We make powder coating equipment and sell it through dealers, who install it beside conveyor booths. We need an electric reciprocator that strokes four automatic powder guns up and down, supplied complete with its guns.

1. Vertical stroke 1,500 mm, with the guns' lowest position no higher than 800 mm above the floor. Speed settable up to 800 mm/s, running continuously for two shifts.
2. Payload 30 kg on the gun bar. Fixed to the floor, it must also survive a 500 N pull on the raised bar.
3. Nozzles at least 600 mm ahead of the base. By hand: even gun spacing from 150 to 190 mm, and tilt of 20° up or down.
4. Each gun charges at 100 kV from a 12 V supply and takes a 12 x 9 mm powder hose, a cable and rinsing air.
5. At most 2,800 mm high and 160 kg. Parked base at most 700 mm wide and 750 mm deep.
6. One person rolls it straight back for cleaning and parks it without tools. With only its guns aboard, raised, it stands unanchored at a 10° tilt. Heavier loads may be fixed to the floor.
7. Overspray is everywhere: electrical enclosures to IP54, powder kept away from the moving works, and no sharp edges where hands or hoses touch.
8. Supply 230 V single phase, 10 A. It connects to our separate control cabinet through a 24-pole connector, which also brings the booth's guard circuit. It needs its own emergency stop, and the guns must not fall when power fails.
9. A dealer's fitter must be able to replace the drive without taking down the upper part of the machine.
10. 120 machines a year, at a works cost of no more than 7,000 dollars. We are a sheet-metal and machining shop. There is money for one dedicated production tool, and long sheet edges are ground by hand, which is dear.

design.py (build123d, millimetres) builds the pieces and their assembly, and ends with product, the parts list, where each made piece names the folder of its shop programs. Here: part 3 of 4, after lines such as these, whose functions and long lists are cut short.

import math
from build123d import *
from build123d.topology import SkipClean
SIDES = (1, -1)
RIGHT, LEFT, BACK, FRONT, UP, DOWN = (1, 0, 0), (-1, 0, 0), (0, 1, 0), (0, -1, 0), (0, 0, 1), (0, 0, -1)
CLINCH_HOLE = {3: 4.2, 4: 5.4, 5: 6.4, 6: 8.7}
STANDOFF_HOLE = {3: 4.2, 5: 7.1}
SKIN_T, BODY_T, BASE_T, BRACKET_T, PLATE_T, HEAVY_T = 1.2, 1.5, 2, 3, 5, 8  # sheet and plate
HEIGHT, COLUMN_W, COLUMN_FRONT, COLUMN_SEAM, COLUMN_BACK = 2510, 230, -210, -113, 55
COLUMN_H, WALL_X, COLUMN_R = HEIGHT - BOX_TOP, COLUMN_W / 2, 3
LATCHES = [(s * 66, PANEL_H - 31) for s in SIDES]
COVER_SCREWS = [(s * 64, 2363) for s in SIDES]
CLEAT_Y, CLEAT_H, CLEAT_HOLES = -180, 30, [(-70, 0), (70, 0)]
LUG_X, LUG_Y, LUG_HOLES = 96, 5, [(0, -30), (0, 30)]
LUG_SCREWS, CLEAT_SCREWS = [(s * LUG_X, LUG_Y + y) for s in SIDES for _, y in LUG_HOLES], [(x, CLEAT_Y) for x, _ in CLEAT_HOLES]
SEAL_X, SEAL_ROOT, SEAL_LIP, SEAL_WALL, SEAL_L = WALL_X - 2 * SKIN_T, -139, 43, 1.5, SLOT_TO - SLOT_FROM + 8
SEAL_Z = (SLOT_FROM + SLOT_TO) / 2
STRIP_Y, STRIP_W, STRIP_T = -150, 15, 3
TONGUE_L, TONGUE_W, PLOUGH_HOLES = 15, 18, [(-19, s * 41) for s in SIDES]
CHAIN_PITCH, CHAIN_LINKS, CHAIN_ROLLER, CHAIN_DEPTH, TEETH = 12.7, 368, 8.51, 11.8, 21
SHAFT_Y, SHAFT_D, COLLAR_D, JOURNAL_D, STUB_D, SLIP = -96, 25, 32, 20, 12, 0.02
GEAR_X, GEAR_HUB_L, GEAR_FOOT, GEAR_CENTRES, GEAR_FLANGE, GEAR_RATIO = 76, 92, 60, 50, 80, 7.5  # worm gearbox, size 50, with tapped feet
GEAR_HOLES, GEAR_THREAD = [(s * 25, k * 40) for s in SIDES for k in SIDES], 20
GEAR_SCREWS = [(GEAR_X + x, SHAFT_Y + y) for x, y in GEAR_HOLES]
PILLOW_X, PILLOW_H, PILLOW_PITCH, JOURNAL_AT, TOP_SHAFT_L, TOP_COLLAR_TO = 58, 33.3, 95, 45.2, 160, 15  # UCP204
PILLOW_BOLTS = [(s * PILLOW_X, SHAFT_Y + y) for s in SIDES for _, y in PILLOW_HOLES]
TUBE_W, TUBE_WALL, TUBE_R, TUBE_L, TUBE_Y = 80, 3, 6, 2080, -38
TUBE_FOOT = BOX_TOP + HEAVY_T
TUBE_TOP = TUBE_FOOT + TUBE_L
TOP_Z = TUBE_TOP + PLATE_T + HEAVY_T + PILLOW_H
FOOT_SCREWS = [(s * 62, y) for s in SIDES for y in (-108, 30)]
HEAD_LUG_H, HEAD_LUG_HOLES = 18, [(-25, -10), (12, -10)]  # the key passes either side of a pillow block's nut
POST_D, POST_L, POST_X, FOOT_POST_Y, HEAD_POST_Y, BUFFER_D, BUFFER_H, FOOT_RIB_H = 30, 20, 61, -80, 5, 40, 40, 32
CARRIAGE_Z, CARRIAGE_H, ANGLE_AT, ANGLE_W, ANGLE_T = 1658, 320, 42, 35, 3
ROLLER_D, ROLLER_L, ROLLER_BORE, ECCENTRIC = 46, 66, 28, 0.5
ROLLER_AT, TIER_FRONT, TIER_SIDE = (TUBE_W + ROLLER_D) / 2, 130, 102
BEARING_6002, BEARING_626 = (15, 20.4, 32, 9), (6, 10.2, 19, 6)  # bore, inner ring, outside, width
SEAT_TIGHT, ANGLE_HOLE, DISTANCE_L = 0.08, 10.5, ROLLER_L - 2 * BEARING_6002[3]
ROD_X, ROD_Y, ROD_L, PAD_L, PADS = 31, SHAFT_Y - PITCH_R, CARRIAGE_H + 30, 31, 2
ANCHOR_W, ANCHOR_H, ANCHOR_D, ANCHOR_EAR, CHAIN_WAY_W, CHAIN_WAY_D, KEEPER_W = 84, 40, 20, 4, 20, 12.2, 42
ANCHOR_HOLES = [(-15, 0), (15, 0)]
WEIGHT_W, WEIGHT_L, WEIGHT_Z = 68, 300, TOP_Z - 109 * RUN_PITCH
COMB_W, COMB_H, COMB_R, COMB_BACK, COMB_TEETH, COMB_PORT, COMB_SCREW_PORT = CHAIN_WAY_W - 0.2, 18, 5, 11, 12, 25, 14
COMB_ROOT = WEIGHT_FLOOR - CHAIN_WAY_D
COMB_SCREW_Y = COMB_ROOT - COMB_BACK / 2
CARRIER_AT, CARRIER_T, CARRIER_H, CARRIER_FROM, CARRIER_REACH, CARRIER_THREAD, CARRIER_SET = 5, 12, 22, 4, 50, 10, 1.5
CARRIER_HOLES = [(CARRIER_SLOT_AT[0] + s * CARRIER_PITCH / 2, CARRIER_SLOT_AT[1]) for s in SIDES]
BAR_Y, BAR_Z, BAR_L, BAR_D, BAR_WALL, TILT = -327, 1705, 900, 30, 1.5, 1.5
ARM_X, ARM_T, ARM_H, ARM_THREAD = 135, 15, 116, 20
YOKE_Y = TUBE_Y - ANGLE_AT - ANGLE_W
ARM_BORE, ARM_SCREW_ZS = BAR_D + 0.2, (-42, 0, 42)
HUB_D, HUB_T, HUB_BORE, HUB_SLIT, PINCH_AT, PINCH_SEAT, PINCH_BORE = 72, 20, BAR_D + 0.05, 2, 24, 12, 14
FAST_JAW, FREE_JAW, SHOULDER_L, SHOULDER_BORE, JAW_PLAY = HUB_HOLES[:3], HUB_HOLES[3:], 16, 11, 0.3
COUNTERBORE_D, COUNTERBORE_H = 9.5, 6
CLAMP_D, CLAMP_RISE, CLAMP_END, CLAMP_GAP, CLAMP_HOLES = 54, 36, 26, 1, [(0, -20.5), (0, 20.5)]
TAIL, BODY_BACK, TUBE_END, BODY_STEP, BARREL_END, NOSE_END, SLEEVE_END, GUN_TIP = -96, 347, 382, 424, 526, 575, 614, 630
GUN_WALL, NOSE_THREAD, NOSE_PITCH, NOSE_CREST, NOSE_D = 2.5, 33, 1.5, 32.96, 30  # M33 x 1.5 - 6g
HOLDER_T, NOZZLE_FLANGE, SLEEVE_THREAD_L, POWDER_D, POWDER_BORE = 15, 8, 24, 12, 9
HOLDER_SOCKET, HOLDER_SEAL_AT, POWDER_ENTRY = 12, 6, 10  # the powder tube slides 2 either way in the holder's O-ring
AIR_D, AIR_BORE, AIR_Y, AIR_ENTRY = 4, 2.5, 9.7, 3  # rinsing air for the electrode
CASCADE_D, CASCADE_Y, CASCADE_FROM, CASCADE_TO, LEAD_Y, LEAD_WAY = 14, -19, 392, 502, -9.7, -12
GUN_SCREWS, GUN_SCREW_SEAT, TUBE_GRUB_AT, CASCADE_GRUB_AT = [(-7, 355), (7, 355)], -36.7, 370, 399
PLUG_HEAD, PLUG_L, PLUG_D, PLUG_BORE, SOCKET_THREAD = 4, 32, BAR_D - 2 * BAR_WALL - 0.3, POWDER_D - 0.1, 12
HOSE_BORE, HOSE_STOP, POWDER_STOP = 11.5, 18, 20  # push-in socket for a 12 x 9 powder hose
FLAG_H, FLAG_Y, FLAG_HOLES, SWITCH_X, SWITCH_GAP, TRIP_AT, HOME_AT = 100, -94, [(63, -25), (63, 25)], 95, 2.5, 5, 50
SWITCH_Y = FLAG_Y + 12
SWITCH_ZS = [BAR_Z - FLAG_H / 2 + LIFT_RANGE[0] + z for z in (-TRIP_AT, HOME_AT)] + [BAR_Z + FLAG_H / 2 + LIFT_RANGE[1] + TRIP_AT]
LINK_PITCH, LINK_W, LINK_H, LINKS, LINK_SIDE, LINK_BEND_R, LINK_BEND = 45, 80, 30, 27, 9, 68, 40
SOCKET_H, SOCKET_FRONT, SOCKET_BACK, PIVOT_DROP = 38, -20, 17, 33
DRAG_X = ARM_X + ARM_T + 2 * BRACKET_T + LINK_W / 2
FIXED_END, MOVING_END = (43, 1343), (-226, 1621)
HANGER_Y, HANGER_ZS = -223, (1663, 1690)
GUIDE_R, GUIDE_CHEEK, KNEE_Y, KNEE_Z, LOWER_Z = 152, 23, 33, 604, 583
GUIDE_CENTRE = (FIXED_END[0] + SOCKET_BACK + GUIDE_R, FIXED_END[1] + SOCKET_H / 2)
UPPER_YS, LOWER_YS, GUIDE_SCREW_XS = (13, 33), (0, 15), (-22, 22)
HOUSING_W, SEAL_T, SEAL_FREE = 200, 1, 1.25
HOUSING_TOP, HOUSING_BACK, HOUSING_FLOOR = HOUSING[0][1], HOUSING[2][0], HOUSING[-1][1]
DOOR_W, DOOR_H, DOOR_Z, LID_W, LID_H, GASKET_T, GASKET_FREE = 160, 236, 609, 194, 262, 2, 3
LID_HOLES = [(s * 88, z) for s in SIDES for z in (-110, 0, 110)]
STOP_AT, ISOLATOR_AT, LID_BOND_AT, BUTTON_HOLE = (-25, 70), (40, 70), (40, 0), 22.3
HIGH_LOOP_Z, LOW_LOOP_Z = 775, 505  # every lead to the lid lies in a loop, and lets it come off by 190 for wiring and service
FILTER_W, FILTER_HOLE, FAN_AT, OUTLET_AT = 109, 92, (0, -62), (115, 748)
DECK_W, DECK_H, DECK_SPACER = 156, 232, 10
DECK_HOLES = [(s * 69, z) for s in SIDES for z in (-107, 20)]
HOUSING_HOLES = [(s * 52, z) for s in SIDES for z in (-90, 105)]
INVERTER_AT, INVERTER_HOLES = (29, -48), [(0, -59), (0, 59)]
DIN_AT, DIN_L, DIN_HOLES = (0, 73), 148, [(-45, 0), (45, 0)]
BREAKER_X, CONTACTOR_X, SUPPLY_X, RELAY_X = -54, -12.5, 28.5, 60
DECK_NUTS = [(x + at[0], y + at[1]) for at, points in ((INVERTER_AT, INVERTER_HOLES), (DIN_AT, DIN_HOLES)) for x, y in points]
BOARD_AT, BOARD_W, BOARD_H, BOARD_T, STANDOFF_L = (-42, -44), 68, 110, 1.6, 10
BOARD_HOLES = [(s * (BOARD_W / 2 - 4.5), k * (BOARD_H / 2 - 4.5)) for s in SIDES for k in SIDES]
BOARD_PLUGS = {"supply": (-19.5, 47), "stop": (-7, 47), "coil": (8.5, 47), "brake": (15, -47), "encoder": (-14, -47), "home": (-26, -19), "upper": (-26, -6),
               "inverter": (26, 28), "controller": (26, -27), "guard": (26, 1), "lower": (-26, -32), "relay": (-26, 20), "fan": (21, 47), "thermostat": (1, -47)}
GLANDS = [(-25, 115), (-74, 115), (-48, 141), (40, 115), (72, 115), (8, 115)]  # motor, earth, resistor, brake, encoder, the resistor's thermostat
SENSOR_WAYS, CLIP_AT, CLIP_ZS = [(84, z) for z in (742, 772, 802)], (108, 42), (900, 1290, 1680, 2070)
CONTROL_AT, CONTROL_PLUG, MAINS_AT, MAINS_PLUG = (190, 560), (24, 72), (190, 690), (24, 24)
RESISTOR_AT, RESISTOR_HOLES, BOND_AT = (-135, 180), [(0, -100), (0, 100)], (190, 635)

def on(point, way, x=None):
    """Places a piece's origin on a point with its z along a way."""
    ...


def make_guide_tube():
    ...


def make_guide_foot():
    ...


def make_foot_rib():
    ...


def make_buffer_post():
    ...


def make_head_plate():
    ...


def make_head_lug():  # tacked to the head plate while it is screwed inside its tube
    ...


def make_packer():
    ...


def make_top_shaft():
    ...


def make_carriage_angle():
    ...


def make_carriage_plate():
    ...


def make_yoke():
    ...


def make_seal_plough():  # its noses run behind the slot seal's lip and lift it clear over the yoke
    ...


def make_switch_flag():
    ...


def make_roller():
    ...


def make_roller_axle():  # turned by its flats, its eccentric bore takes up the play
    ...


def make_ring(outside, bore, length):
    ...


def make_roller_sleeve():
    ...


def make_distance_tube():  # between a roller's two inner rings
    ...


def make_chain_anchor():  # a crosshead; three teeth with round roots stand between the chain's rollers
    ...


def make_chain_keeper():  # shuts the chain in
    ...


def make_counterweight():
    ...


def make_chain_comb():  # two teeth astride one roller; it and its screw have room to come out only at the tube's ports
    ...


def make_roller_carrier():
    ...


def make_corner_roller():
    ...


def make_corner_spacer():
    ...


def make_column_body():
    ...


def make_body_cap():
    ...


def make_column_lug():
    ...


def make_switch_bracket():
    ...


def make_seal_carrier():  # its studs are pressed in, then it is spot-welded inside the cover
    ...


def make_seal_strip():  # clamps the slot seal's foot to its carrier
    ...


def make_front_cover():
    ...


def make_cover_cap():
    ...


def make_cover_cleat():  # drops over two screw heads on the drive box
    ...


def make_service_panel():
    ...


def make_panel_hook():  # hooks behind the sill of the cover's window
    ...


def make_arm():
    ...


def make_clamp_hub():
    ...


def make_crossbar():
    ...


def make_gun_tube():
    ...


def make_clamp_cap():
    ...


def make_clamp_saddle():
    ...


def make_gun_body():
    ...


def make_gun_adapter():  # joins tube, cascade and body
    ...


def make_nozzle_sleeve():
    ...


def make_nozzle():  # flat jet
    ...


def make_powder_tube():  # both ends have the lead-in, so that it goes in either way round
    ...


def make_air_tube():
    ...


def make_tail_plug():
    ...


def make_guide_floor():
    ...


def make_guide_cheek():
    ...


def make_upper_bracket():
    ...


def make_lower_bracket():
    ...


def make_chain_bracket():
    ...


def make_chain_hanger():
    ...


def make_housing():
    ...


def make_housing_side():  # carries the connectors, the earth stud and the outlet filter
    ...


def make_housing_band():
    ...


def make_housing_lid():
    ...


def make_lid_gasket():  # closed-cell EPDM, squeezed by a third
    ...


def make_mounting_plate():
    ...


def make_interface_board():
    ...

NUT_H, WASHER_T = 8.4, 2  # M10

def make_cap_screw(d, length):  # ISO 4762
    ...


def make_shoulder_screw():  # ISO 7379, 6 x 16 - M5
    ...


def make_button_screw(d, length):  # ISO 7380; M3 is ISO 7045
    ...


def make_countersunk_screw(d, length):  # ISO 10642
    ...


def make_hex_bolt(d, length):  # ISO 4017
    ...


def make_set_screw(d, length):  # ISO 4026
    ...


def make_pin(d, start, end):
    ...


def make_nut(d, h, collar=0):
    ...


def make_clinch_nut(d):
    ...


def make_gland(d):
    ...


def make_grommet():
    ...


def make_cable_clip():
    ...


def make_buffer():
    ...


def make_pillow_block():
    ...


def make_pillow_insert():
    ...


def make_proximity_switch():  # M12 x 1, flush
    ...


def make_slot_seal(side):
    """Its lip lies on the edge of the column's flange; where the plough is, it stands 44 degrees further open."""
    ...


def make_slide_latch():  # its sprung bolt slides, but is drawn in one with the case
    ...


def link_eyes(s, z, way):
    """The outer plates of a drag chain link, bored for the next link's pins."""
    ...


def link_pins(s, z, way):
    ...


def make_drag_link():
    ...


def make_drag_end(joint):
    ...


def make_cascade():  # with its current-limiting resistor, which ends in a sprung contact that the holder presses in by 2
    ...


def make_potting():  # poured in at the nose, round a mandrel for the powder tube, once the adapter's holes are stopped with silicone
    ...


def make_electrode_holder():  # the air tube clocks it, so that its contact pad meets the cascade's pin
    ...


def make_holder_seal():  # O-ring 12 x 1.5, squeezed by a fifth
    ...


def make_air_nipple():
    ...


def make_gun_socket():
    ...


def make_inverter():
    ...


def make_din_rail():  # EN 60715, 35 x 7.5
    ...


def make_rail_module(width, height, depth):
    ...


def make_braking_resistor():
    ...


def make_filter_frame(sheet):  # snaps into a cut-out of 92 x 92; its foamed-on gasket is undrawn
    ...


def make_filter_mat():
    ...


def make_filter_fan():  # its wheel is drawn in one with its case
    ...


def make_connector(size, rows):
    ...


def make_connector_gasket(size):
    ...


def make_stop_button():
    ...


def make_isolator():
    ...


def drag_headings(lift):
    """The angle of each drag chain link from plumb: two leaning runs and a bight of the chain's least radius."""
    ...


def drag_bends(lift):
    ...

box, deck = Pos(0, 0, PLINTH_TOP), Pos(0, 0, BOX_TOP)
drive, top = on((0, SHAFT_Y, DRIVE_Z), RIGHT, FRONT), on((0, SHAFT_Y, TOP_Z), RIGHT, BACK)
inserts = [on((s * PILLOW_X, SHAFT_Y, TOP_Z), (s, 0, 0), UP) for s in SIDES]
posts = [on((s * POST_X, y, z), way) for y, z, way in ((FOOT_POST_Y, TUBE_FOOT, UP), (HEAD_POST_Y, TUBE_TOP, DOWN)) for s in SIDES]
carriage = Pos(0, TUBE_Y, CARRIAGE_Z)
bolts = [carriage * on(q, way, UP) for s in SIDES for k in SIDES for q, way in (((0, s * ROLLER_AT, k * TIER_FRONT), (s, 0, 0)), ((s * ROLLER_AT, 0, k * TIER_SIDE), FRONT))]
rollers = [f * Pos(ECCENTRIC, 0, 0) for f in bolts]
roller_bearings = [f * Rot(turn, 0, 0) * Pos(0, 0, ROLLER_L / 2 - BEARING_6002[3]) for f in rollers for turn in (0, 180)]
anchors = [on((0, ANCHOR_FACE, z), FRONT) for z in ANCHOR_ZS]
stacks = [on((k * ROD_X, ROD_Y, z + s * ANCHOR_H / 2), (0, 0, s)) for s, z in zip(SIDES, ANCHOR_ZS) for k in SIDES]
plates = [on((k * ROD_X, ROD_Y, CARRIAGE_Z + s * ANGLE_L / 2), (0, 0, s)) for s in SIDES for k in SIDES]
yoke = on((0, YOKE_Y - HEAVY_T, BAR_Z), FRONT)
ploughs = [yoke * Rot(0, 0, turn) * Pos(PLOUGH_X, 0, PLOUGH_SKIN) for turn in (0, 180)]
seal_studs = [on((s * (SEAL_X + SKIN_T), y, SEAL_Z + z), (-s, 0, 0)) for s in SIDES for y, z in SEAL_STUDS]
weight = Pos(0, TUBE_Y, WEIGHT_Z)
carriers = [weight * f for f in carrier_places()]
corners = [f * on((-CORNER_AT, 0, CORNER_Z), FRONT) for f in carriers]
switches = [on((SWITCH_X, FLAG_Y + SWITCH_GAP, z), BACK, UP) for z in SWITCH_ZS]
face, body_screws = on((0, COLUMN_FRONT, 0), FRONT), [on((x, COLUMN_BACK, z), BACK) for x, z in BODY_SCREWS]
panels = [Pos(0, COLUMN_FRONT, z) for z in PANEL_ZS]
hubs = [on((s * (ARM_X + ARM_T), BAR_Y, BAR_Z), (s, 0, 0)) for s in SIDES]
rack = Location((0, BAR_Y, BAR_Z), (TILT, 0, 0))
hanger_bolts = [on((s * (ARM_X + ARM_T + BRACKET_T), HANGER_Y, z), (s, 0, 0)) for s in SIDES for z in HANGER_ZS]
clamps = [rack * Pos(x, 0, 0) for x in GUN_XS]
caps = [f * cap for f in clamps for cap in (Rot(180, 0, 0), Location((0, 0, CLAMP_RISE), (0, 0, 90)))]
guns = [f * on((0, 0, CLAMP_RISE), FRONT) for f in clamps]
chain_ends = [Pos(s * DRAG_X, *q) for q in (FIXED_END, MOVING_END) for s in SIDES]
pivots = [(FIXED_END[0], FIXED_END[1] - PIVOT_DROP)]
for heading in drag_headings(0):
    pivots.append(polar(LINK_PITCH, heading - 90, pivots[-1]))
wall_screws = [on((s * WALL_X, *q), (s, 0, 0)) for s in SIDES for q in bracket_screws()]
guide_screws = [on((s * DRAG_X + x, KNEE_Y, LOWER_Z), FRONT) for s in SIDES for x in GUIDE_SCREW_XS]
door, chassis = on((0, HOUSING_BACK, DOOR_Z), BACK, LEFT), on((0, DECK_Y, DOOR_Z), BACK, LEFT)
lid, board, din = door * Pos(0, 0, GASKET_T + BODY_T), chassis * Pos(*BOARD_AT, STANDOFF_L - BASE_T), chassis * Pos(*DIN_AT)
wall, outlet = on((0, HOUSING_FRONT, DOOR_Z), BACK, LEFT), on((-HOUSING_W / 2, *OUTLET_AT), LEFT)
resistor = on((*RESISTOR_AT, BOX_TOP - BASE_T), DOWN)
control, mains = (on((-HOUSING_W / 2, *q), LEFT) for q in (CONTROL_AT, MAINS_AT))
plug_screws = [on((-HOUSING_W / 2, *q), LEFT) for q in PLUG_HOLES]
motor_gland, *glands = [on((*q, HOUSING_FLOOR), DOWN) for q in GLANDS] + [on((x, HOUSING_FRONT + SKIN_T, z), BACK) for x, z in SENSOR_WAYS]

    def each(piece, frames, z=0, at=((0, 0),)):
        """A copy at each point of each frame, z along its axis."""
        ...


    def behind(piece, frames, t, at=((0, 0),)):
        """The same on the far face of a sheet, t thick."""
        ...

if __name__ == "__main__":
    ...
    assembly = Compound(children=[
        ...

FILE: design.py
        Pos(0, TUBE_Y, TUBE_FOOT) * make_guide_tube(),  # Guide tube-1
        deck * make_guide_foot(),  # Guide foot-1
        *each(make_foot_rib(), [on((0, TUBE_Y + s * TUBE_W / 2, TUBE_FOOT), UP, (s, 0, 0)) for s in SIDES]),  # Foot rib
        *each(make_cap_screw(8, 20), [deck], HEAVY_T, FOOT_SCREWS),  # Foot screw
        *each(make_cap_screw(8, 25), [deck], -BASE_T, GEAR_SCREWS),  # Gearbox screw
        *each(make_buffer_post(), posts),  # Buffer post
        *each(make_buffer(), posts, POST_L),  # Buffer
        Pos(0, 0, TUBE_TOP) * make_head_plate(),  # Head plate-1
        *each(make_head_lug(), [Pos(s * (TUBE_W / 2 - TUBE_WALL - HEAVY_T / 2), TUBE_Y, TUBE_TOP) for s in SIDES]),  # Head lug
        *each(make_cap_screw(6, 10), [on((s * TUBE_W / 2, TUBE_Y + y, TUBE_TOP + z), (s, 0, 0)) for s in SIDES for y, z in HEAD_LUG_HOLES]),  # Head screw
        *behind(make_clinch_nut(6), [face], SKIN_T + PLATE_T, COVER_SCREWS),  # Cover nut
        *behind(make_clinch_nut(6), body_screws, BODY_T + PLATE_T),  # Body nut
        *each(make_packer(), [Pos(s * PILLOW_X, SHAFT_Y, TUBE_TOP + PLATE_T) for s in SIDES]),  # Packer
        *each(make_pillow_block(), [Pos(s * PILLOW_X, SHAFT_Y, TOP_Z) for s in SIDES]),  # Pillow block
        *each(make_pillow_insert(), inserts),  # Pillow bearing
        *each(make_set_screw(5, 5), [f * on((JOURNAL_D / 2, 0, 16.3), RIGHT) for f in inserts], 5),  # Pillow set screw
        *each(make_ring(20, 10.5, WASHER_T), [Pos(0, 0, TOP_Z - PILLOW_H)], 14, PILLOW_BOLTS),  # Pillow washer
        *each(make_hex_bolt(10, 45), [Pos(0, 0, TOP_Z - PILLOW_H)], 14 + WASHER_T, PILLOW_BOLTS),  # Pillow bolt
        *behind(make_nut(10, NUT_H, 3), [Pos(0, 0, TUBE_TOP)], 0, PILLOW_BOLTS),  # Pillow nut
        top * make_top_shaft(),  # Top shaft-1

        *each(make_carriage_plate(), [carriage * Pos(0, 0, s * (CARRIAGE_H - PLATE_T) / 2) for s in SIDES]),  # Carriage plate
        *each(make_carriage_angle(), [carriage * Rot(a, b, 0) * Pos(ANGLE_AT, ANGLE_AT) for a in (0, 180) for b in (0, 180)]),  # Carriage angle
        Pos(0, YOKE_Y, BAR_Z) * make_yoke(),  # Yoke-1
        *each(make_seal_plough(), ploughs),  # Seal plough
        *each(make_countersunk_screw(4, 12), ploughs, 0, PLOUGH_HOLES),  # Plough screw
        Pos(0, 0, BAR_Z) * make_switch_flag(),  # Switch flag-1
        *each(make_cap_screw(5, 12), [yoke], 0, FLAG_HOLES),  # Flag screw
        *each(make_roller(), rollers),  # Roller
        *each(make_ring(BEARING_6002[2], BEARING_6002[1] + 0.6, BEARING_6002[3]), roller_bearings),  # Roller bearing outer
        *each(make_ring(BEARING_6002[1], BEARING_6002[0], BEARING_6002[3]), roller_bearings),  # Roller bearing inner
        *each(make_roller_axle(), rollers),  # Roller axle
        *each(make_roller_sleeve(), rollers, ROLLER_L / 2),  # Roller sleeve
        *each(make_distance_tube(), rollers, -DISTANCE_L / 2),  # Distance tube
        *behind(make_hex_bolt(10, 110), bolts, ANGLE_AT + ANGLE_T),  # Roller bolt
        *each(make_nut(10, NUT_H, 3), bolts, ANGLE_AT + ANGLE_T),  # Roller nut
        *each(make_chain_anchor(), anchors),  # Chain anchor
        *each(make_chain_keeper(), anchors),  # Chain keeper
        *each(make_cap_screw(5, 12), anchors, BRACKET_T, ANCHOR_HOLES),  # Keeper screw
        *each(make_pin(10, -ROD_L, 0), [Pos(s * ROD_X, ROD_Y, CARRIAGE_Z + ROD_L / 2) for s in SIDES]),  # Tension rod
        *each(make_ring(20, 10.5, PAD_L), [f * Pos(0, 0, k * (PAD_L + WASHER_T)) for f in stacks for k in range(PADS)], WASHER_T),  # Tension pad
        *each(make_ring(20, 10.5, WASHER_T), [f * Pos(0, 0, k * (PAD_L + WASHER_T)) for f in stacks for k in range(PADS + 1)]),  # Pad washer
        *each(make_nut(10, NUT_H), [f * Pos(0, 0, k * NUT_H) for f in stacks for k in range(2)], PADS * (PAD_L + WASHER_T) + WASHER_T),  # Tension nut
        *each(make_nut(10, NUT_H), [f * Pos(0, 0, z) for z in (-NUT_H, PLATE_T) for f in plates]),  # Rod nut

        weight * make_counterweight(),  # Counterweight-1
        weight * on(((CHAIN_WAY_W - COMB_W) / 2, COMB_ROOT, 0), BACK) * make_chain_comb(),  # Chain comb-1
        weight * on((WEIGHT_W / 2, COMB_SCREW_Y, 0), RIGHT) * make_countersunk_screw(5, 35),  # Comb screw-1
        *each(make_roller_carrier(), carriers),  # Roller carrier
        *each(make_cap_screw(5, 30), carriers, CARRIER_H, CARRIER_HOLES),  # Carrier screw
        *each(make_corner_roller(), corners),  # Corner roller
        *each(make_ring(BEARING_626[2], BEARING_626[1] + 0.6, BEARING_626[3]), corners, -BEARING_626[3] / 2),  # Corner bearing outer
        *each(make_ring(BEARING_626[1], BEARING_626[0], BEARING_626[3]), corners, -BEARING_626[3] / 2),  # Corner bearing inner
        *each(make_corner_spacer(), corners, -CARRIER_AT),  # Corner spacer
        *each(make_cap_screw(6, 16), corners, BEARING_626[3] / 2),  # Corner screw

        deck * make_column_body(),  # Column body-1
        Pos(0, 0, HEIGHT) * make_body_cap(),  # Body cap-1

        *each(make_column_lug(), [deck * on((s * LUG_X, LUG_Y, 0), UP, (s, 0, 0)) for s in SIDES]),  # Column lug
        *each(make_cap_screw(6, 16), [deck], BRACKET_T, LUG_SCREWS),  # Column screw
        *each(make_cap_screw(6, 10), [deck], 0, CLEAT_SCREWS),  # Locating screw
        *each(make_button_screw(6, 12), body_screws),  # Body screw
        *each(make_switch_bracket(), [Pos(SWITCH_X, SWITCH_Y, z) for z in SWITCH_ZS]),  # Switch bracket
        *each(make_proximity_switch(), switches),  # Proximity switch
        *each(make_nut(12, 6), [on((SWITCH_X, SWITCH_Y + y, z), BACK, UP) for y in (BASE_T, -6) for z in SWITCH_ZS]),  # Switch nut
        *each(make_cable_clip(), [Pos(*CLIP_AT, z) for z in CLIP_ZS]),  # Cable clip
        Pos(0, 0, SEAL_Z) * make_slot_seal(1),  # Right slot seal-1
        Pos(0, 0, SEAL_Z) * make_slot_seal(-1),  # Left slot seal-1
        *each(make_seal_strip(), [Pos(s * (SEAL_X - SEAL_WALL - STRIP_T / 2), 0, SEAL_Z) for s in SIDES]),  # Seal strip
        *each(make_seal_carrier(), [Pos(s * (SEAL_X + SKIN_T / 2), 0, SEAL_Z) for s in SIDES]),  # Seal carrier
        *each(make_pin(4, 0, 12), seal_studs),  # Strip stud
        *each(make_nut(4, 3.2, 1.8), seal_studs, SKIN_T + SEAL_WALL + STRIP_T),  # Strip nut
        deck * make_front_cover(),  # Front cover-1
        Pos(0, 0, HEIGHT) * make_cover_cap(),  # Cover cap-1
        deck * Pos(0, CLEAT_Y, 0) * make_cover_cleat(),  # Cover cleat-1
        *each(make_ring(18, 6.4, 1.6), [face], 0, COVER_SCREWS),  # Cover washer
        *each(make_cap_screw(6, 12), [face], 1.6, COVER_SCREWS),  # Cover screw
        *each(make_service_panel(), panels),  # Service panel
        *each(make_panel_hook(), panels),  # Panel hook
        *each(make_slide_latch(), [f * Pos(x, 0, z) for f in panels for x, z in LATCHES]),  # Slide latch

        *each(make_arm(), [on((s * (ARM_X + ARM_T / 2), BAR_Y, BAR_Z), RIGHT) for s in SIDES]),  # Arm
        *each(make_cap_screw(8, 25), [on((s * (ARM_X + ARM_T / 2), YOKE_Y, BAR_Z + z), BACK) for s in SIDES for z in ARM_SCREW_ZS]),  # Arm screw
        *each(make_clamp_hub(), hubs),  # Clamp hub
        *each(make_cap_screw(5, 25), hubs, HUB_T - COUNTERBORE_H, FAST_JAW),  # Hub screw
        *each(make_shoulder_screw(), hubs, 0, FREE_JAW),  # Shoulder screw
        *each(make_cap_screw(8, 25), [f * on((PINCH_AT, -PINCH_SEAT, HUB_T / 2), FRONT) for f in hubs]),  # Pinch screw
        rack * on((-BAR_L / 2, 0, 0), RIGHT) * make_crossbar(),  # Crossbar-1
        *each(make_clamp_saddle(), clamps),  # Clamp saddle
        *each(make_clamp_cap(), caps),  # Clamp cap
        *each(make_cap_screw(5, 35), caps, CLAMP_END - COUNTERBORE_H, CLAMP_HOLES),  # Clamp screw
        *each(make_gun_tube(), guns, TAIL),  # Gun tube
        *each(make_gun_adapter(), guns),  # Gun adapter
        *each(make_gun_body(), guns),  # Gun body
        *each(make_countersunk_screw(3, 10), [f * on((x, GUN_SCREW_SEAT, z), FRONT) for f in guns for x, z in GUN_SCREWS]),  # Gun screw
        *each(make_set_screw(6, 12), [f * on((0, -BAR_D / 2, TUBE_GRUB_AT), FRONT) for f in guns], 12),  # Gun set screw
        *each(make_set_screw(3, 6), [f * on((0, CASCADE_Y - CASCADE_D / 2, CASCADE_GRUB_AT), FRONT) for f in guns], 6),  # Cascade set screw
        *each(make_cascade(), guns),  # Cascade
        *each(make_potting(), guns),  # Potting
        *each(make_electrode_holder(), guns, NOSE_END),  # Electrode holder
        *each(make_holder_seal(), guns, NOSE_END + HOLDER_SEAL_AT),  # Holder seal
        *each(make_nozzle(), guns, NOSE_END + HOLDER_T),  # Nozzle
        *each(make_nozzle_sleeve(), guns, BARREL_END),  # Nozzle sleeve
        *each(make_powder_tube(), guns, TAIL + POWDER_STOP),  # Powder tube
        *each(make_tail_plug(), guns, TAIL),  # Tail plug
        *behind(make_gun_socket(), guns, PLUG_HEAD - TAIL, [(0, LEAD_Y)]),  # Gun socket
        *each(make_air_tube(), guns, TAIL + POWDER_STOP, [(0, AIR_Y)]),  # Air tube
        *behind(make_air_nipple(), guns, PLUG_HEAD - TAIL, [(0, AIR_Y)]),  # Air nipple

        *each(make_guide_floor(), [Pos(s * DRAG_X, *GUIDE_CENTRE) for s in SIDES]),  # Guide floor
        *each(make_guide_cheek(), [Pos(s * DRAG_X + k * (LINK_W - BODY_T) / 2, *GUIDE_CENTRE) for s in SIDES for k in SIDES]),  # Guide cheek
        *each(make_upper_bracket(), [on((s * WALL_X, 0, FIXED_END[1]), (0, 0, s), (s, 0, 0)) for s in SIDES]),  # Upper bracket
        *each(make_lower_bracket(), [on((s * WALL_X, 0, LOWER_Z), (0, 0, s), (s, 0, 0)) for s in SIDES]),  # Lower bracket
        *each(make_button_screw(5, 10), wall_screws, BRACKET_T),  # Bracket screw
        *behind(make_clinch_nut(5), wall_screws, BODY_T),  # Bracket nut
        *each(make_button_screw(5, 10), guide_screws, BRACKET_T),  # Guide screw
        *behind(make_clinch_nut(5), guide_screws, SKIN_T),  # Guide nut
        *each(make_chain_bracket(), chain_ends),  # Chain bracket
        *each(make_chain_hanger(), [Pos(s * (ARM_X + ARM_T + BRACKET_T / 2), HANGER_Y, BAR_Z) for s in SIDES]),  # Chain hanger
        *each(make_ring(18, 6.4, 1.6), hanger_bolts),  # Hanger washer
        *each(make_cap_screw(6, 16), hanger_bolts, 1.6),  # Hanger screw
        *each(make_drag_end(link_pins), chain_ends[:2]),  # Drag chain fixed end
        *each(make_drag_end(link_eyes), chain_ends[2:]),  # Drag chain moving end
        *each(make_button_screw(4, 12), [f * on((0, 0, 0), (s, 0, 0)) for f in chain_ends for s in SIDES], LINK_W / 2 + BRACKET_T),  # Chain end screw
        *each(make_drag_link(), [Location((s * DRAG_X, *q), (a, 0, 0)) for s in SIDES for q, a in zip(pivots, drag_headings(0))]),  # Drag chain link

        Pos(0, 0, HOUSING_FLOOR) * make_housing(),  # Housing-1
        Pos(-HOUSING_W / 2, 0, 0) * make_housing_side(),  # Housing side-1
        Pos(0, 0, HOUSING_FLOOR) * make_housing_band(),  # Housing band-1
        door * make_lid_gasket(),  # Lid gasket-1
        door * Pos(0, 0, GASKET_T) * make_housing_lid(),  # Housing lid-1
        *each(make_button_screw(4, 8), [lid], 0, LID_HOLES),  # Lid screw
        *behind(make_clinch_nut(4), [door], SKIN_T, LID_HOLES),  # Lid nut
        *each(make_ring(29, 22, SEAL_FREE), [lid], 0, [STOP_AT, ISOLATOR_AT]),  # Button seal
        lid * Pos(*STOP_AT, SEAL_T) * make_stop_button(),  # Stop button-1
        lid * Pos(*ISOLATOR_AT, SEAL_T) * make_isolator(),  # Isolator switch-1
        *behind(make_ring(29, 22, 6), [lid], BODY_T, [STOP_AT, ISOLATOR_AT]),  # Button nut
        lid * Pos(*FAN_AT) * make_filter_fan(),  # Filter fan-1
        lid * Pos(*FAN_AT) * make_filter_mat(),  # Inlet mat-1
        outlet * make_filter_frame(SKIN_T),  # Outlet filter-1
        outlet * make_filter_mat(),  # Outlet mat-1
        chassis * make_mounting_plate(),  # Mounting plate-1
        *each(make_ring(STANDOFF_HOLE[5], 5, DECK_SPACER), [wall], 0, DECK_HOLES),  # Plate spacer
        *each(make_cap_screw(5, 8), [chassis], 0, DECK_HOLES),  # Plate screw
        *each(make_ring(9, 5.7, SEAL_T), [wall], SKIN_T, HOUSING_HOLES),  # Housing seal
        *behind(make_clinch_nut(4), [chassis], BASE_T, DECK_NUTS),  # Plate nut
        *each(make_cap_screw(5, 8), [wall], SKIN_T + SEAL_T, HOUSING_HOLES),  # Housing screw
        *behind(make_clinch_nut(5), [wall], BODY_T, HOUSING_HOLES),  # Housing nut
        chassis * Pos(*INVERTER_AT) * make_inverter(),  # Inverter-1
        *each(make_button_screw(4, 8), [chassis * Pos(*INVERTER_AT)], 3, INVERTER_HOLES),  # Inverter screw
        din * make_din_rail(),  # DIN rail-1
        *each(make_button_screw(4, 6), [din], 1, DIN_HOLES),  # Rail screw
        din * Pos(-BREAKER_X, 0) * make_rail_module(36, 78, 74),  # Circuit breaker-1
        din * Pos(-CONTACTOR_X, 0) * make_rail_module(45, 76, 82),  # Contactor-1
        din * Pos(-SUPPLY_X, 0) * make_rail_module(35, 78, 58),  # Power supply-1
        din * Pos(-RELAY_X, 0) * make_rail_module(22.5, 87, 121),  # Safety relay-1
        board * make_interface_board(),  # Interface board-1
        *each(make_ring(CLINCH_HOLE[3], 3, STANDOFF_L), [board], -STANDOFF_L, BOARD_HOLES),  # Standoff
        *each(make_button_screw(3, 6), [board], BOARD_T, BOARD_HOLES),  # Board screw
        resistor * make_braking_resistor(),  # Braking resistor-1
        *each(make_button_screw(4, 8), [resistor], 3, RESISTOR_HOLES),  # Resistor screw
        *behind(make_clinch_nut(4), [resistor], BASE_T, RESISTOR_HOLES),  # Resistor nut
        control * make_connector_gasket(CONTROL_PLUG),  # Control gasket-1
        control * Pos(0, 0, SEAL_T) * make_connector(CONTROL_PLUG, 12),  # Control connector-1
        mains * make_connector_gasket(MAINS_PLUG),  # Inlet gasket-1
        mains * Pos(0, 0, SEAL_T) * make_connector(MAINS_PLUG, 2),  # Mains inlet-1
        *each(make_button_screw(4, 8), plug_screws, SEAL_T + 3),  # Connector screw
        *behind(make_clinch_nut(4), plug_screws, SKIN_T),  # Connector nut
        *each(make_ring(15, 12, SEAL_FREE), glands),  # Gland seal
        *each(make_gland(12), glands, SEAL_T),  # Gland
        *behind(make_nut(12, 4), glands, SKIN_T),  # Gland nut
        motor_gland * make_ring(19, 16, SEAL_FREE),  # Motor gland seal-1
        motor_gland * Pos(0, 0, SEAL_T) * make_gland(16),  # Motor gland-1
        *behind(make_nut(16, 4), [motor_gland], SKIN_T),  # Motor gland nut
        *each(make_grommet(), [deck], 0, GLANDS),  # Box grommet
    ])

    def c(piece, *numbers):
        """Names of copies; one number n stands for 1 to n."""
        return [f"{piece}-{k}" for k in (range(1, numbers[0] + 1) if len(numbers) == 1 else numbers)]

    def xyz(frame, point=(0, 0, 0)):
        return [round(v, 3) for v in (frame * Pos(*point)).position]

    def way(frame, local=UP):
        return [round(v, 6) for v in (frame * Pos(*local)).position - frame.position]

    def made(material, finish, *names):
        return {n: {"folder": n.lower().replace(" ", "_"), "material": material, "finish": finish} for n in names}

    def bought(what, *names, **more):
        return {n: {"bought": what, **more} for n in names}

    def thread(male, d, pitch, start, end):
        return {"male": male, "d": d, "pitch": pitch, "from": start, "to": end}

    def joined(how, to, copies):
        return [[k, to, how] for k in copies]

    def joint(name, kind, on_body, frame, local=UP, moves=None, **more):
        return {"name": name, "type": kind, "on": on_body, "moves": moves or name, "at": xyz(frame), "axis": way(frame, local), **more}

    def put(copies, side=None, travel=40, **more):
        return {"put": [copies] if isinstance(copies, str) else copies, **({"from": side, "travel": travel} if side else {}), **more}

    def group(name, *steps):
        return {"group": name, "steps": list(steps)}

    def cable(d, colour, *corners, body="frame"):
        """Straight runs between corners, with bends of four diameters."""
        p = [Vector(q) for q in corners]
        through = []
        for a, b in zip(p, p[1:]):
            along, free = (b - a).normalized(), (a is not p[0]) + (b is not p[-1])
            bend = along * min(4 * d, (b - a).length / (free + 0.1))
            through += [[body, [round(v, 2) for v in q], [round(v, 3) for v in along]] for q in (a if a is p[0] else a + bend, b if b is p[-1] else b - bend)]
        return {"d": d, "finish": f"{colour} plastic", "through": through}

    def plug(name, y):
        """A cable's end in a socket of the interface board, and its first corner."""
        x, face, z = xyz(board, (*BOARD_PLUGS[name], BOARD_T))
        return (x, face, z), (x, y, z)

    def mains_wires(s, colour):
        inlet, isolator, breaker, contactor, supply = 184 - 3 * s, 4 * s - ISOLATOR_AT[0], BREAKER_X + 8 * s, CONTACTOR_X + 6 * s, SUPPLY_X + 6 * s
        return [cable(2.8, colour, *corners) for corners in (
            [(-91, inlet, 686), (-76, inlet, 686), (-76, inlet, HIGH_LOOP_Z), (isolator, inlet, HIGH_LOOP_Z), (isolator, inlet, 684), (isolator, 199.5, 684)],  # inlet to isolator
            [(isolator, 199.5, 675), (breaker, 168, 675), (breaker, 168, HIGH_LOOP_Z + 30), (breaker, 110, HIGH_LOOP_Z + 30), (breaker, 110, 721)],  # to the breaker
            [(breaker, 112 + 4 * s, 643), (breaker, 112 + 4 * s, 628), (contactor, 112 + 4 * s, 628), (contactor, 112 + 4 * s, 644)],  # to the contactor
            [(breaker, 92 + 3 * s, 643), (breaker, 92 + 3 * s, 628), (supply, 92 + 3 * s, 628), (supply, 92 + 3 * s, 643)],  # to the power supply
            [(contactor, 120, 720), (contactor, 120, 740), (contactor, 160, 740), (contactor, 160, 613)])]  # contactor to inverter

    def switch_cable(k, name):
        """From the board up the housing's side, through a gland, and along the column's wall."""
        (x, z), at, y = SENSOR_WAYS[k], SWITCH_ZS[k], 96 + 7 * k
        socket, bend = plug(name, y)
        run = CLIP_AT if at > z else (CLIP_AT[0] - 4, 10 - 10 * k)
        return cable(4, "black", socket, bend, (x + 9, y, bend[2] + 12), (x + 9, y, z - 40), (x, y, z), (x, 32, z),
                     (*run, z + math.copysign(35, at - z)), (*run, at), (SWITCH_X, -25, at), xyz(switches[k], (0, 0, 50)))

    def rack_earth():
        """The carriage runs on plastic rollers, so a wire through the left drag chain earths it: from a hanger screw to a screw on the column."""
        x, head = LINK_W / 2 - LINK_SIDE - 3 - DRAG_X, -ARM_X - ARM_T - BRACKET_T - 7.6
        wire = cable(3, "black", (head, HANGER_Y, HANGER_ZS[0]), (x - 2, HANGER_Y, HANGER_ZS[0]), (x, *MOVING_END), body="carriage")
        for k, heading in reversed(list(enumerate(drag_headings(0)))):
            link = Location((x, *pivots[k]), (heading, 0, 0))
            wire["through"].append([f"drag link {LINKS + k + 1}", xyz(link, (0, 0, -LINK_PITCH / 2)), way(link)])
        wall, over = -WALL_X - BRACKET_T - 2, FIXED_END[1] + SOCKET_H / 2 + 14
        wire["through"] += cable(3, "black", (x, *FIXED_END), (x, UPPER_YS[1], over), (wall, UPPER_YS[1], over), (wall, UPPER_YS[1], FIXED_END[1] + 4))["through"]
        return wire

    def roller_steps(k, f):
        rings = [[f"Roller bearing {ring}-{n}" for ring in ("outer", "inner")] for n in (2 * k - 1, 2 * k)]
        out = [round(v / ROLLER_AT) for v in list(bolts[k - 1].position - carriage.position)[:2]] + [0]
        return [group(f"roller {k}", put(f"Roller-{k}"), put(rings[0], way(f)), put(f"Distance tube-{k}", way(f, DOWN), 70), put(rings[1], way(f, DOWN)),
                      put(f"Roller axle-{k}", way(f, DOWN), 90), put(f"Roller sleeve-{k}", way(f))),
                put(f"@roller {k}", out, 100), put(f"Roller bolt-{k}", way(f, DOWN), 150), put(f"Roller nut-{k}", path=[[20.3 * v for v in way(f)], [100 * v for v in out]])]

    def corner_steps(k, f):
        return [group(f"corner {k}", put(f"Corner roller-{k}"), put([f"Corner bearing outer-{k}", f"Corner bearing inner-{k}"], way(f))),
                group(f"carrier {k}", put(f"Roller carrier-{k}"), put(f"Corner spacer-{k}", way(f)), put(f"@corner {k}", way(f)), put(f"Corner screw-{k}", way(f))),
                put(f"@carrier {k}", way(f, BACK)), put(c("Carrier screw", 2 * k - 1, 2 * k), way(f, BACK))]

    def stack_steps(k):
        parts = [f"Pad washer-{(PADS + 1) * k + 1}"]
        for n in range(1, PADS + 1):
            parts += [f"Tension pad-{PADS * k + n}", f"Pad washer-{(PADS + 1) * k + n + 1}"]
        return [put(part, way(stacks[k]), ROD_L / 2) for part in parts + c("Tension nut", 2 * k + 1, 2 * k + 2) + c("Rod nut", k + 1, k + 5)]

    def seal_steps(k, s):
        inward, numbers = (-s, 0, 0), range(9 * k - 8, 9 * k + 1)
        path = [[-13 * s, 0, 0], [0, -20, 0], [-60 * s, 0, 0], [0, 80, 0]]
        return [group(f"seal carrier {k}", put(f"Seal carrier-{k}"), put(c("Strip stud", *numbers), (s, 0, 0))), put(f"@seal carrier {k}", path=path),
                put(("Right slot seal-1", "Left slot seal-1")[k - 1], inward), put(f"Seal strip-{k}", path=path), put(c("Strip nut", *numbers), inward)]

    def gun_steps(k, f):
        ahead, astern, above, below = way(f), way(f, DOWN), way(f, BACK), way(f, FRONT)
        return [put(f"Clamp saddle-{k}", above, 90), put(f"Clamp cap-{2 * k - 1}", below, 90), put(c("Clamp screw", 4 * k - 3, 4 * k - 2), below, 90),
                group(f"gun {k}", put(f"Gun adapter-{k}"), put(f"Cascade-{k}", ahead), put(f"Cascade set screw-{k}", below), put(f"Gun tube-{k}", astern, 60), put(f"Gun set screw-{k}", below),
                      put(f"Gun body-{k}", ahead, 240), put(c("Gun screw", 2 * k - 1, 2 * k), below), put(f"Tail plug-{k}", astern), put([f"Gun socket-{k}", f"Air nipple-{k}"], astern),
                      put(f"Air tube-{k}", ahead, 700), put(f"Potting-{k}", in_place="poured"), put(f"Powder tube-{k}", ahead, 700),
                      put([f"Electrode holder-{k}", f"Holder seal-{k}"], ahead), put(f"Nozzle-{k}", ahead, 50), put(f"Nozzle sleeve-{k}", ahead, 120)),
                put(f"@gun {k}", above, 90), put(f"Clamp cap-{2 * k}", above, 60), put(c("Clamp screw", 4 * k - 1, 4 * k), above, 60)]

    def carrier_steps(k, s):
        """The hose guide and the drag chain of one side."""
        out, pair = (s, 0, 0), (2 * k - 1, 2 * k)
        return [group(f"guide {k}", put(f"Guide floor-{k}"), put(f"Guide cheek-{pair[0]}", RIGHT), put(f"Guide cheek-{pair[1]}", LEFT), put(f"Upper bracket-{k}", (-s, 0, 0), 130),
                      put(f"Chain bracket-{k}", FRONT, 60), put(c("Guide nut", *pair), BACK), put(f"Lower bracket-{k}", FRONT), put(c("Guide screw", *pair), FRONT, 60),
                      put(f"Drag chain fixed end-{k}", DOWN), put(f"Chain end screw-{pair[0]}", RIGHT, 15), put(f"Chain end screw-{pair[1]}", LEFT, 15)),
                put(f"@guide {k}", out, 150), put(c("Bracket screw", *range(4 * k - 3, 4 * k + 1)), out, 20),
                group(f"hanger {k}", put(f"Chain bracket-{k + 2}"), put(f"Chain hanger-{k}", (-s, 0, 0)), put(f"Drag chain moving end-{k}", DOWN),
                      put(f"Chain end screw-{pair[0] + 4}", RIGHT), put(f"Chain end screw-{pair[1] + 4}", LEFT)),
                put(f"@hanger {k}", out, 100), put(c("Hanger washer", *pair), out), put(c("Hanger screw", *pair), out),
                *[put(f"Drag chain link-{n + 1}", in_place="opened") for n in range((k - 1) * LINKS, k * LINKS)]]  # bought as one length, which snaps onto its two ends

    def stroke(*turning_points, step=30, speed=800):
        """The lift in short steps, the drag chains' bight rolling along with it."""
        moves = []
        for a, b in zip(turning_points, turning_points[1:]):
            moves += [*range(a, b, step if b > a else -step)[1:], b]
        slow = lambda z: 1 + 60 / (30 + min(abs(z - end) for end in turning_points))
        return [{"move": {"lift": z, **{f"drag link {side + k + 1}": round(now - rest, 2) for k, (now, rest) in enumerate(zip(drag_bends(z), at_rest)) if 0 < k < LINKS - 1 for side in (0, LINKS)}},
                 "seconds": round(step / speed * slow(z), 3), "steady": True} for z in moves]

    at_rest = drag_bends(0)
    BLUE, WHITE, DARK, BLACK, GREY, ZINC = "#1f72d6 paint", "#dcdcd2 paint", "#383834 paint", "#141416 paint", "#77766c paint", "zinc steel"
    S235, DC01, ALU, ALU_SHEET, POM = "mild steel S235", "steel DC01", "aluminium 6061-T6", "aluminium 5052-H32", "acetal (POM)"
    GEARMOTOR = "gear motor 230 V 0.75 kW 1400 rpm, frame 80, with worm gearbox size 50, 7.5:1, and brake 24 V 8 N m with hand release"
    ENCODER, PILLOW = "hollow shaft encoder 24 V, 1024 pulses", "pillow block bearing UCP204"
    FAN, OUTLET, HOLDER = "filter fan 24 V 2.4 W, 19 m3/h, IP54", "outlet filter 109 x 109, IP54", "flat jet electrode holder, air-rinsed, with O-ring"
    CASTOR, TOGGLE, DRAG = "rigid castor, grooved wheel 60", "push-pull toggle clamp with adjustable rubber foot", "drag chain 24 x 62, pitch 45"
    GUN_PARTS = ("Gun tube", "Gun adapter", "Gun body", "Gun set screw", "Cascade set screw", "Cascade", "Potting", "Electrode holder", "Holder seal",
                 "Nozzle", "Nozzle sleeve", "Powder tube", "Air tube", "Tail plug", "Gun socket", "Air nipple")
    DEGREES_PER_MM = 360 / (TEETH * CHAIN_PITCH)

    product = {
        "name": "Powder coating gun reciprocator",
        "yearly": 120,
        "pieces": {
            **made(S235, BLUE, "Plinth", "Wheel rail", "Floor lug", "Drive box", "Box front", "Box back", "Flange plate", "Cross rib", "Column lug", "Switch bracket"),
            **made(DC01, BLUE, "Right gusset", "Left gusset", "Hood", "Column body", "Body cap"),
            **made(DC01, WHITE, "Front cover", "Cover cap", "Cover cleat", "Seal carrier"),
            **made(ALU_SHEET, DARK, "Service panel", "Panel hook"), **made(ALU_SHEET, BLUE, "Hatch", "Hood cover"), **made(ALU_SHEET, GREY, "Vent plate"),
            **made(DC01, GREY, "Housing", "Housing side", "Housing band", "Housing lid"),
            **made(DC01, BLACK, "Guide floor", "Guide cheek"),
            **made(S235, BLACK, "Carriage plate", "Carriage angle", "Yoke", "Upper bracket", "Lower bracket", "Chain bracket", "Chain hanger"),
            **made(S235, GREY, "Guide tube", "Guide foot", "Foot rib", "Buffer post", "Head plate", "Head lug"),
            **made(S235, ZINC, "Packer", "Mounting plate", "Chain keeper", "Roller carrier", "Switch flag"),
            **made(S235, "blackened steel", "Counterweight"),
            **made("steel C45", "blackened steel", "Drive shaft", "Top shaft", "Sprocket", "Chain anchor", "Chain comb"),
            **made("free-cutting steel 11SMnPb30", "blackened steel", "Roller axle", "Roller sleeve", "Distance tube", "Corner spacer"),
            **made(POM, "white plastic", "Roller", "Corner roller", "Seal plough", "Nozzle"),
            **made(POM, "black plastic", "Gun adapter"),
            **made("ABS V0", "black plastic", "Tail plug"),
            **made("PTFE", "white plastic", "Powder tube"),
            **made("PA6", "blue plastic", "Air tube"),
            **made(ALU, BLACK, "Arm"),
            **made(ALU, "aluminium", "Clamp hub", "Clamp cap", "Clamp saddle", "Seal strip"),
            **made("stainless steel 304", "stainless steel", "Crossbar", "Gun tube"),
            "Gun body": {"folder": "gun_body", "material": "ABS V0", "finish": "#fcae08 plastic",
                           "threads": [thread(True, NOSE_THREAD, NOSE_PITCH, [0, 0, BARREL_END + 5.5], [0, 0, BARREL_END + 19])]},
            "Nozzle sleeve": {"folder": "nozzle_sleeve", "material": POM, "finish": "black plastic",
                              "threads": [thread(False, NOSE_THREAD, NOSE_PITCH, [0, 0, 0.5], [0, 0, SLEEVE_THREAD_L])]},
            **made("foam", "black rubber", "Lid gasket"),
            **made("FR4", "green plastic", "Interface board"),

            **bought("ISO7380 M4x6", "Vent screw", "Hatch screw", "Hood screw", "Rail screw"),
            **bought("ISO7380 M4x8", "Toggle screw", "Lid screw", "Inverter screw", "Resistor screw", "Connector screw"),
            **bought("ISO7380 M4x12", "Encoder screw", "Chain end screw", finish=ZINC),
            **bought("ISO7380 M5x10", "Bracket screw", "Guide screw", finish=ZINC),
            **bought("ISO7380 M6x12", "Castor screw", "Body screw"),
            **bought("ISO7045 M3x6", "Board screw"),
            **bought("ISO10642 M3x10", "Gun screw"),
            **bought("ISO10642 M4x12", "Plough screw"),
            **bought("ISO10642 M5x35", "Comb screw"),
            **bought("ISO4762 M5x8", "Housing screw", "Plate screw"),
            **bought("ISO4762 M5x12", "Keeper screw", "Flag screw"),
            **bought("ISO4762 M5x25", "Hub screw"),
            **bought("ISO4762 M5x30", "Carrier screw"),
            **bought("ISO4762 M5x35", "Clamp screw"),
            **bought("ISO4762 M6x10", "Head screw", "Locating screw"),
            **bought("ISO4762 M6x12", "Cover screw"),
            **bought("ISO4762 M6x16", "Corner screw", "Column screw", "Hanger screw", finish=ZINC),
            **bought("ISO4762 M8x20", "Foot screw"),
            **bought("ISO4762 M8x25", "Arm screw", "Gearbox screw", "Pinch screw"),
            **bought("ISO4017 M10x45", "Pillow bolt"),
            **bought("ISO4017 M10x110", "Roller bolt"),
            **bought("ISO4026 M4x5", "Encoder set screw"),
            **bought("ISO4026 M5x5", "Pillow set screw"),
            **bought("ISO4026 M3x6", "Cascade set screw"),
            **bought("ISO4026 M6x12", "Sprocket set screw", "Gun set screw"),
            **bought("ISO10511 M4", "Strip nut"),
            **bought("ISO7040 M10", "Pillow nut", "Roller nut"),
            **bought("ISO4032 M10", "Tension nut", "Rod nut"),
            **bought("ISO4035 M12x1", "Switch nut"),
            **bought("ISO7089 M10", "Pad washer", "Pillow washer"),
            **bought(f"ROD M10x{ROD_L}", "Tension rod"),
            **bought("ISO4017 M5x20", "Earth stud", finish="brass"),
            **bought("ISO4032 M5", "Earth nut", "Earth lug nut", finish="brass"),
            **bought("DIN466 M5", "Earth terminal nut", finish="brass"),
            **bought("CLINCH M4", "Lid nut", "Connector nut", "Toggle nut", "Vent nut", "Hatch nut", "Hood nut", "Resistor nut", "Plate nut"),
            **bought("CLINCH M5", "Bracket nut", "Guide nut", "Housing nut"),
            **bought("CLINCH M6", "Castor nut", "Cover nut", "Body nut"),
            **bought("STANDOFF M3x10", "Standoff"),
            **bought("STANDOFF M5x10", "Plate spacer"),
            **bought("STUD M4x12", "Strip stud"),
            # M12 grips cables of 3 to 6.5, M16 of 4.5 to 10; the rubber insert that the cap closes on the cable is undrawn
            **bought("GLAND M12", "Gland"), **bought("GLAND M16", "Motor gland"),
            # both bearings are sealed (2RS); balls and seals are undrawn
            **bought("BEARING 6002", "Roller bearing outer", "Roller bearing inner"),
            **bought("BEARING 626", "Corner bearing outer", "Corner bearing inner"),
            **bought("large washer ISO 7093, 6.4 x 18", "Cover washer", "Hanger washer", material="steel", finish="chrome", grams=3),
            **bought("serrated washer DIN 6798 5.3 x 10", "Earth washer", material="phosphor bronze", finish="brass", grams=0.3),
            **bought("parallel key DIN 6885 8 x 7 x 22", "Sprocket key", material="steel", finish="steel", grams=9),
            **bought("parallel key DIN 6885 8 x 7 x 63", "Gear key", material="steel", finish="steel", grams=27),
            **bought("circlip DIN 471 25 x 1.2", "Circlip", material="spring steel", finish="blackened steel", grams=2, flexible=True),
            **bought("shoulder screw ISO 7379, 6 x 16 - M5", "Shoulder screw", material="steel", finish="blackened steel", grams=7, threads=[thread(True, 5, 0.8, [0, 0, 0], [0, 0, -9.5])]),
            **bought("gland lock nut M12 x 1.5", "Gland nut", material="brass", finish=ZINC, grams=4, threads=[thread(False, 12, 1.5, [0, 0, 0], [0, 0, 4])]),
            **bought("gland lock nut M16 x 1.5", "Motor gland nut", material="brass", finish=ZINC, grams=4, threads=[thread(False, 16, 1.5, [0, 0, 0], [0, 0, 4])]),
            **bought("ring nut M22 x 1.5", "Button nut", material="PA6", finish="black plastic", grams=2, threads=[thread(False, 22, 1.5, [0, 0, 0], [0, 0, 6])]),
            # the lips of the bonded seals, 1.3 thick when free, are drawn in one with their rings
            **bought("bonded seal 5.7 x 9 x 1, steel ring with NBR lip", "Stud seal", "Housing seal", material="steel", finish=ZINC, grams=0.2),
            **bought("sealing ring 12 x 15 x 1.25", "Gland seal", material="rubber NBR", finish="black rubber", grams=0.1),
            **bought("sealing ring 16 x 19 x 1.25", "Motor gland seal", material="rubber NBR", finish="black rubber", grams=0.2),
            **bought("panel seal 22 x 29 x 1.25", "Button seal", material="rubber NBR", finish="black rubber", grams=0.4),
            **bought("flange gasket 30 x 98 x 1.25", "Control gasket", material="rubber NBR", finish="black rubber", grams=2),
            **bought("flange gasket 30 x 50 x 1.25", "Inlet gasket", material="rubber NBR", finish="black rubber", grams=1),
            **bought("grommet 12 x 18 x 2", "Box grommet", material="rubber EPDM", finish="black rubber", grams=2),
            **bought("rubber buffer 40 x 40 with M8 stud", "Buffer", material="rubber NR", finish="black rubber", grams=80, threads=[thread(True, 8, 1.25, [0, 0, 0], [0, 0, -16])]),
            **bought("polyurethane pad 10.5 x 20 x 33, squeezed to 31", "Tension pad", material="TPU", finish="#c8a040 plastic", grams=8),
            **bought("lip seal profile 18 x 43 x 1.5, cut to length, right", "Right slot seal", material="rubber EPDM", finish="black rubber", grams=215),
            **bought("lip seal profile 18 x 43 x 1.5, cut to length, left", "Left slot seal", material="rubber EPDM", finish="black rubber", grams=215),
            **bought("self-adhesive cable clip, 4 mm", "Cable clip", material="PA6", finish="white plastic", grams=1),
            **bought("self-adhesive filter mat 211 x 59 x 8", "Vent mat", material="felt", finish="white felt", grams=4),
            **bought("self-adhesive filter mat 226 x 156 x 8", "Hatch mat", material="felt", finish="white felt", grams=11),
            **bought("snap-in slide latch", "Slide latch", material="ABS", finish="#262626 plastic", grams=12),
            **bought(CASTOR, "Castor fork", material="steel", finish=ZINC, grams=200),
            **bought(CASTOR, "Castor wheel", material="steel", finish="blackened steel", grams=420),
            **bought(TOGGLE, "Toggle base", "Toggle lever", material="steel", finish=ZINC, grams=45),
            **bought(TOGGLE, "Toggle link", "Toggle plunger", material="steel", finish=ZINC, grams=16),
            **bought(TOGGLE, "Toggle foot", material="rubber NBR", finish="black rubber", grams=2),
            **bought(TOGGLE, "Toggle grip", material="PVC", finish="#c8102e plastic", grams=11),
            # one open length with an end in each anchor, so that the nuts can tension it; the few links between the anchors are drawn to close it
            **bought(f"roller chain 08B-1, {CHAIN_LINKS} links", "Roller chain", material="steel", finish="blackened steel", grams=3200),
            **bought(PILLOW, "Pillow block", material="cast iron", finish="#2f5d46 paint", grams=520),
            **bought(PILLOW, "Pillow bearing", material="steel", finish="steel", grams=140, threads=[thread(False, 5, 0.8, [10, 0, 16.3], [14.5, 0, 16.3])]),
            **bought(GEARMOTOR, "Gearbox", material="aluminium", finish="#9aa3ab paint", grams=1900,
                     threads=[thread(False, 4, 0.7, [43.5, -42, 0], [32, -42, 0]), *[thread(False, 8, 1.25, [*q, GEAR_FOOT], [*q, GEAR_FOOT - GEAR_THREAD]) for q in GEAR_HOLES]]),
            **bought(GEARMOTOR, "Worm wheel", material="bronze", finish="brass", grams=1100),
            **bought(GEARMOTOR, "Worm", material="steel", finish="steel", grams=500),
            **bought(GEARMOTOR, "Motor", material="aluminium", finish="#9aa3ab paint", grams=5800),
            **bought(GEARMOTOR, "Motor rotor", material="steel", finish="steel", grams=3700),
            **bought(GEARMOTOR, "Brake", material="steel", finish=ZINC, grams=1300),
            **bought(GEARMOTOR, "Cowl", material="steel", finish="#9aa3ab paint", grams=400),
            **bought(ENCODER, "Encoder", material="aluminium", finish="black plastic", grams=160),
            **bought(ENCODER, "Encoder hub", material="steel", finish="steel", grams=55, threads=[thread(False, 4, 0.7, [6, 0, 12], [11, 0, 12])]),
            **bought("inductive proximity switch M12, flush, 24 V PNP, normally closed, senses 4 mm", "Proximity switch", material="brass", finish="chrome", grams=30, threads=[thread(True, 12, 1, [0, 0, 0], [0, 0, 40])]),
            **bought(DRAG, "Drag chain link", material="PA6-GF30", finish="black plastic", grams=30),

            **bought(DRAG, "Drag chain fixed end", "Drag chain moving end", material="PA6-GF30", finish="black plastic", grams=42,
                     threads=[thread(False, 4, 0.7, [s * LINK_W / 2, 0, 0], [s * (LINK_W / 2 - LINK_SIDE), 0, 0]) for s in SIDES]),
            **bought("potted high-voltage cascade, 12 V to 100 kV, with resistor and spring contact", "Cascade", material="resin", finish="#7a2a1a plastic", grams=50),
            **bought("epoxy potting resin, 20 kV/mm", "Potting", material="resin", finish="#b8862a plastic", grams=180),
            **bought(HOLDER, "Electrode holder", material="PTFE", finish="white plastic", grams=19),
            **bought(HOLDER, "Holder seal", material="rubber NBR", finish="black rubber", grams=0.1),
            **bought("push-in nipple M5 for 3 mm air tube", "Air nipple", material="brass", finish="chrome", grams=2, threads=[thread(True, 5, 0.8, [0, 0, 0], [0, 0, -8])]),
            **bought("gun cable socket M5, 3 poles", "Gun socket", material="brass", finish="chrome", grams=2, threads=[thread(True, 5, 0.8, [0, 0, 0], [0, 0, -10])]),
            **bought("frequency inverter 230 V 0.75 kW, 4.2 A, with safe torque off", "Inverter", material="PC-ABS", finish="dark grey plastic", grams=900),
            **bought(f"top-hat rail 35 x 7.5, {DIN_L} long", "DIN rail", material="steel", finish=ZINC, grams=45),
            **bought("circuit breaker, 2 poles, 230 V C10", "Circuit breaker", material="PA6", finish="white plastic", grams=210),
            **bought("contactor 12 A, coil 24 V, with mirror contact", "Contactor", material="PA6", finish="grey plastic", grams=330),
            **bought("power supply 230 V to 24 V, 36 W", "Power supply", material="PC", finish="dark grey plastic", grams=130),
            **bought("safety relay 24 V 2 W, two channels, monitored reset, three make contacts", "Safety relay", material="PC", finish="#e8c010 plastic", grams=190),
            **bought(FAN, "Filter fan", material="ABS V0", finish="grey plastic", grams=160), **bought(FAN, "Inlet mat", material="felt", finish="white felt", grams=3),
            **bought(OUTLET, "Outlet filter", material="ABS V0", finish="grey plastic", grams=50), **bought(OUTLET, "Outlet mat", material="felt", finish="white felt", grams=3),
            **bought("braking resistor 200 ohm 300 W, encapsulated IP65, with thermostat 120 C", "Braking resistor", material="aluminium", finish="aluminium", grams=650),
            **bought("bulkhead connector, 24 poles", "Control connector", material="aluminium", finish="grey paint", grams=110),
            **bought("mains inlet connector 230 V 10 A", "Mains inlet", material="aluminium", finish="grey paint", grams=45),
            **bought("emergency stop button 22 mm, two break contacts", "Stop button", material="PA6", finish="#c8102e plastic", grams=60, threads=[thread(True, 22, 1.5, [0, 0, 0], [0, 0, -14])]),
            **bought("lockable isolator switch 230 V 16 A", "Isolator switch", material="PA6", finish="#e8c010 plastic", grams=90, threads=[thread(True, 22, 1.5, [0, 0, 0], [0, 0, -14])]),
        },
        "bodies": {
            "frame": [],
            "carriage": [*c("Carriage plate", 2), *c("Carriage angle", 4), "Yoke-1", *c("Roller bearing inner", 16), *c("Roller axle", 8), *c("Roller sleeve", 8), *c("Roller bolt", 8),
                         *c("Distance tube", 8), *c("Roller nut", 8), *c("Chain anchor", 2), *c("Chain keeper", 2), *c("Keeper screw", 4), *c("Tension rod", 2), *c("Tension pad", 8), *c("Pad washer", 12),
                         *c("Tension nut", 8), *c("Rod nut", 8), *c("Arm", 2), *c("Arm screw", 6), *c("Clamp hub", 2), *c("Hub screw", 6), *c("Shoulder screw", 6), *c("Pinch screw", 2),
                         *c("Seal plough", 2), *c("Plough screw", 4), "Switch flag-1", *c("Flag screw", 2), *c("Chain hanger", 2), *c("Hanger washer", 4),
                         *c("Hanger screw", 4), *c("Chain bracket", 3, 4), *c("Drag chain moving end", 2), *c("Chain end screw", 5, 6, 7, 8)],
            "counterweight": ["Counterweight-1", "Chain comb-1", "Comb screw-1", *c("Roller carrier", 4), *c("Carrier screw", 8), *c("Corner bearing inner", 4), *c("Corner spacer", 4), *c("Corner screw", 4)],
            "drive shaft": ["Drive shaft-1", "Worm wheel-1", "Gear key-1", "Circlip-1", "Sprocket-1", "Sprocket key-1", "Sprocket set screw-1", "Encoder hub-1", "Encoder set screw-1"],
            "rotor": ["Motor rotor-1", "Worm-1"],
            "top shaft": ["Top shaft-1", "Sprocket-2", "Sprocket key-2", "Sprocket set screw-2", *c("Pillow bearing", 2), *c("Pillow set screw", 2)],
            "crossbar": ["Crossbar-1"],
            **{f"clamp {k}": [f"Clamp saddle-{k}", *c("Clamp cap", 2 * k - 1, 2 * k), *c("Clamp screw", *range(4 * k - 3, 4 * k + 1))] for k in range(1, 5)},
            **{f"gun {k}": [f"{part}-{k}" for part in GUN_PARTS] + c("Gun screw", 2 * k - 1, 2 * k) for k in range(1, 5)},
            **{f"roller {k}": [f"Roller-{k}", *c("Roller bearing outer", 2 * k - 1, 2 * k)] for k in range(1, 9)},
            **{f"corner roller {k}": [f"Corner roller-{k}", f"Corner bearing outer-{k}"] for k in range(1, 5)},
            **{f"wheel {k}": [f"Castor wheel-{k}"] for k in range(1, 5)},
            "floor lock": ["Toggle lever-1", "Toggle grip-1"], "lock link": ["Toggle link-1"], "lock plunger": ["Toggle plunger-1", "Toggle foot-1"],
            **{f"drag link {k}": [f"Drag chain link-{k}"] for k in range(1, 2 * LINKS + 1)},
        },
        "joins": [
            # MIG seams on the base and the frames, TIG on thin sheet, spot welds on hooks, seal carriers and switch brackets
            # Set screws, and all screws of drive, head, carriage and counterweight that have no lock nut, go in with medium thread lock.
            *joined("weld", "Plinth-1", [*c("Wheel rail", 2), *c("Floor lug", 2), "Drive box-1", "Box front-1"]),
            *joined("weld", "Drive box-1", ["Box front-1", "Box back-1", "Flange plate-1", "Cross rib-1", "Right gusset-1", "Left gusset-1", "Hood-1"]),
            *joined("weld", "Flange plate-1", ["Box front-1", "Cross rib-1"]),
            *joined("weld", "Hood-1", ["Right gusset-1", "Left gusset-1"]),
            *joined("weld", "Guide foot-1", ["Guide tube-1", *c("Foot rib", 2), *c("Buffer post", 2)]), *joined("weld", "Guide tube-1", c("Foot rib", 2)),
            *joined("weld", "Head plate-1", c("Head lug", 2) + c("Buffer post", 3, 4)),
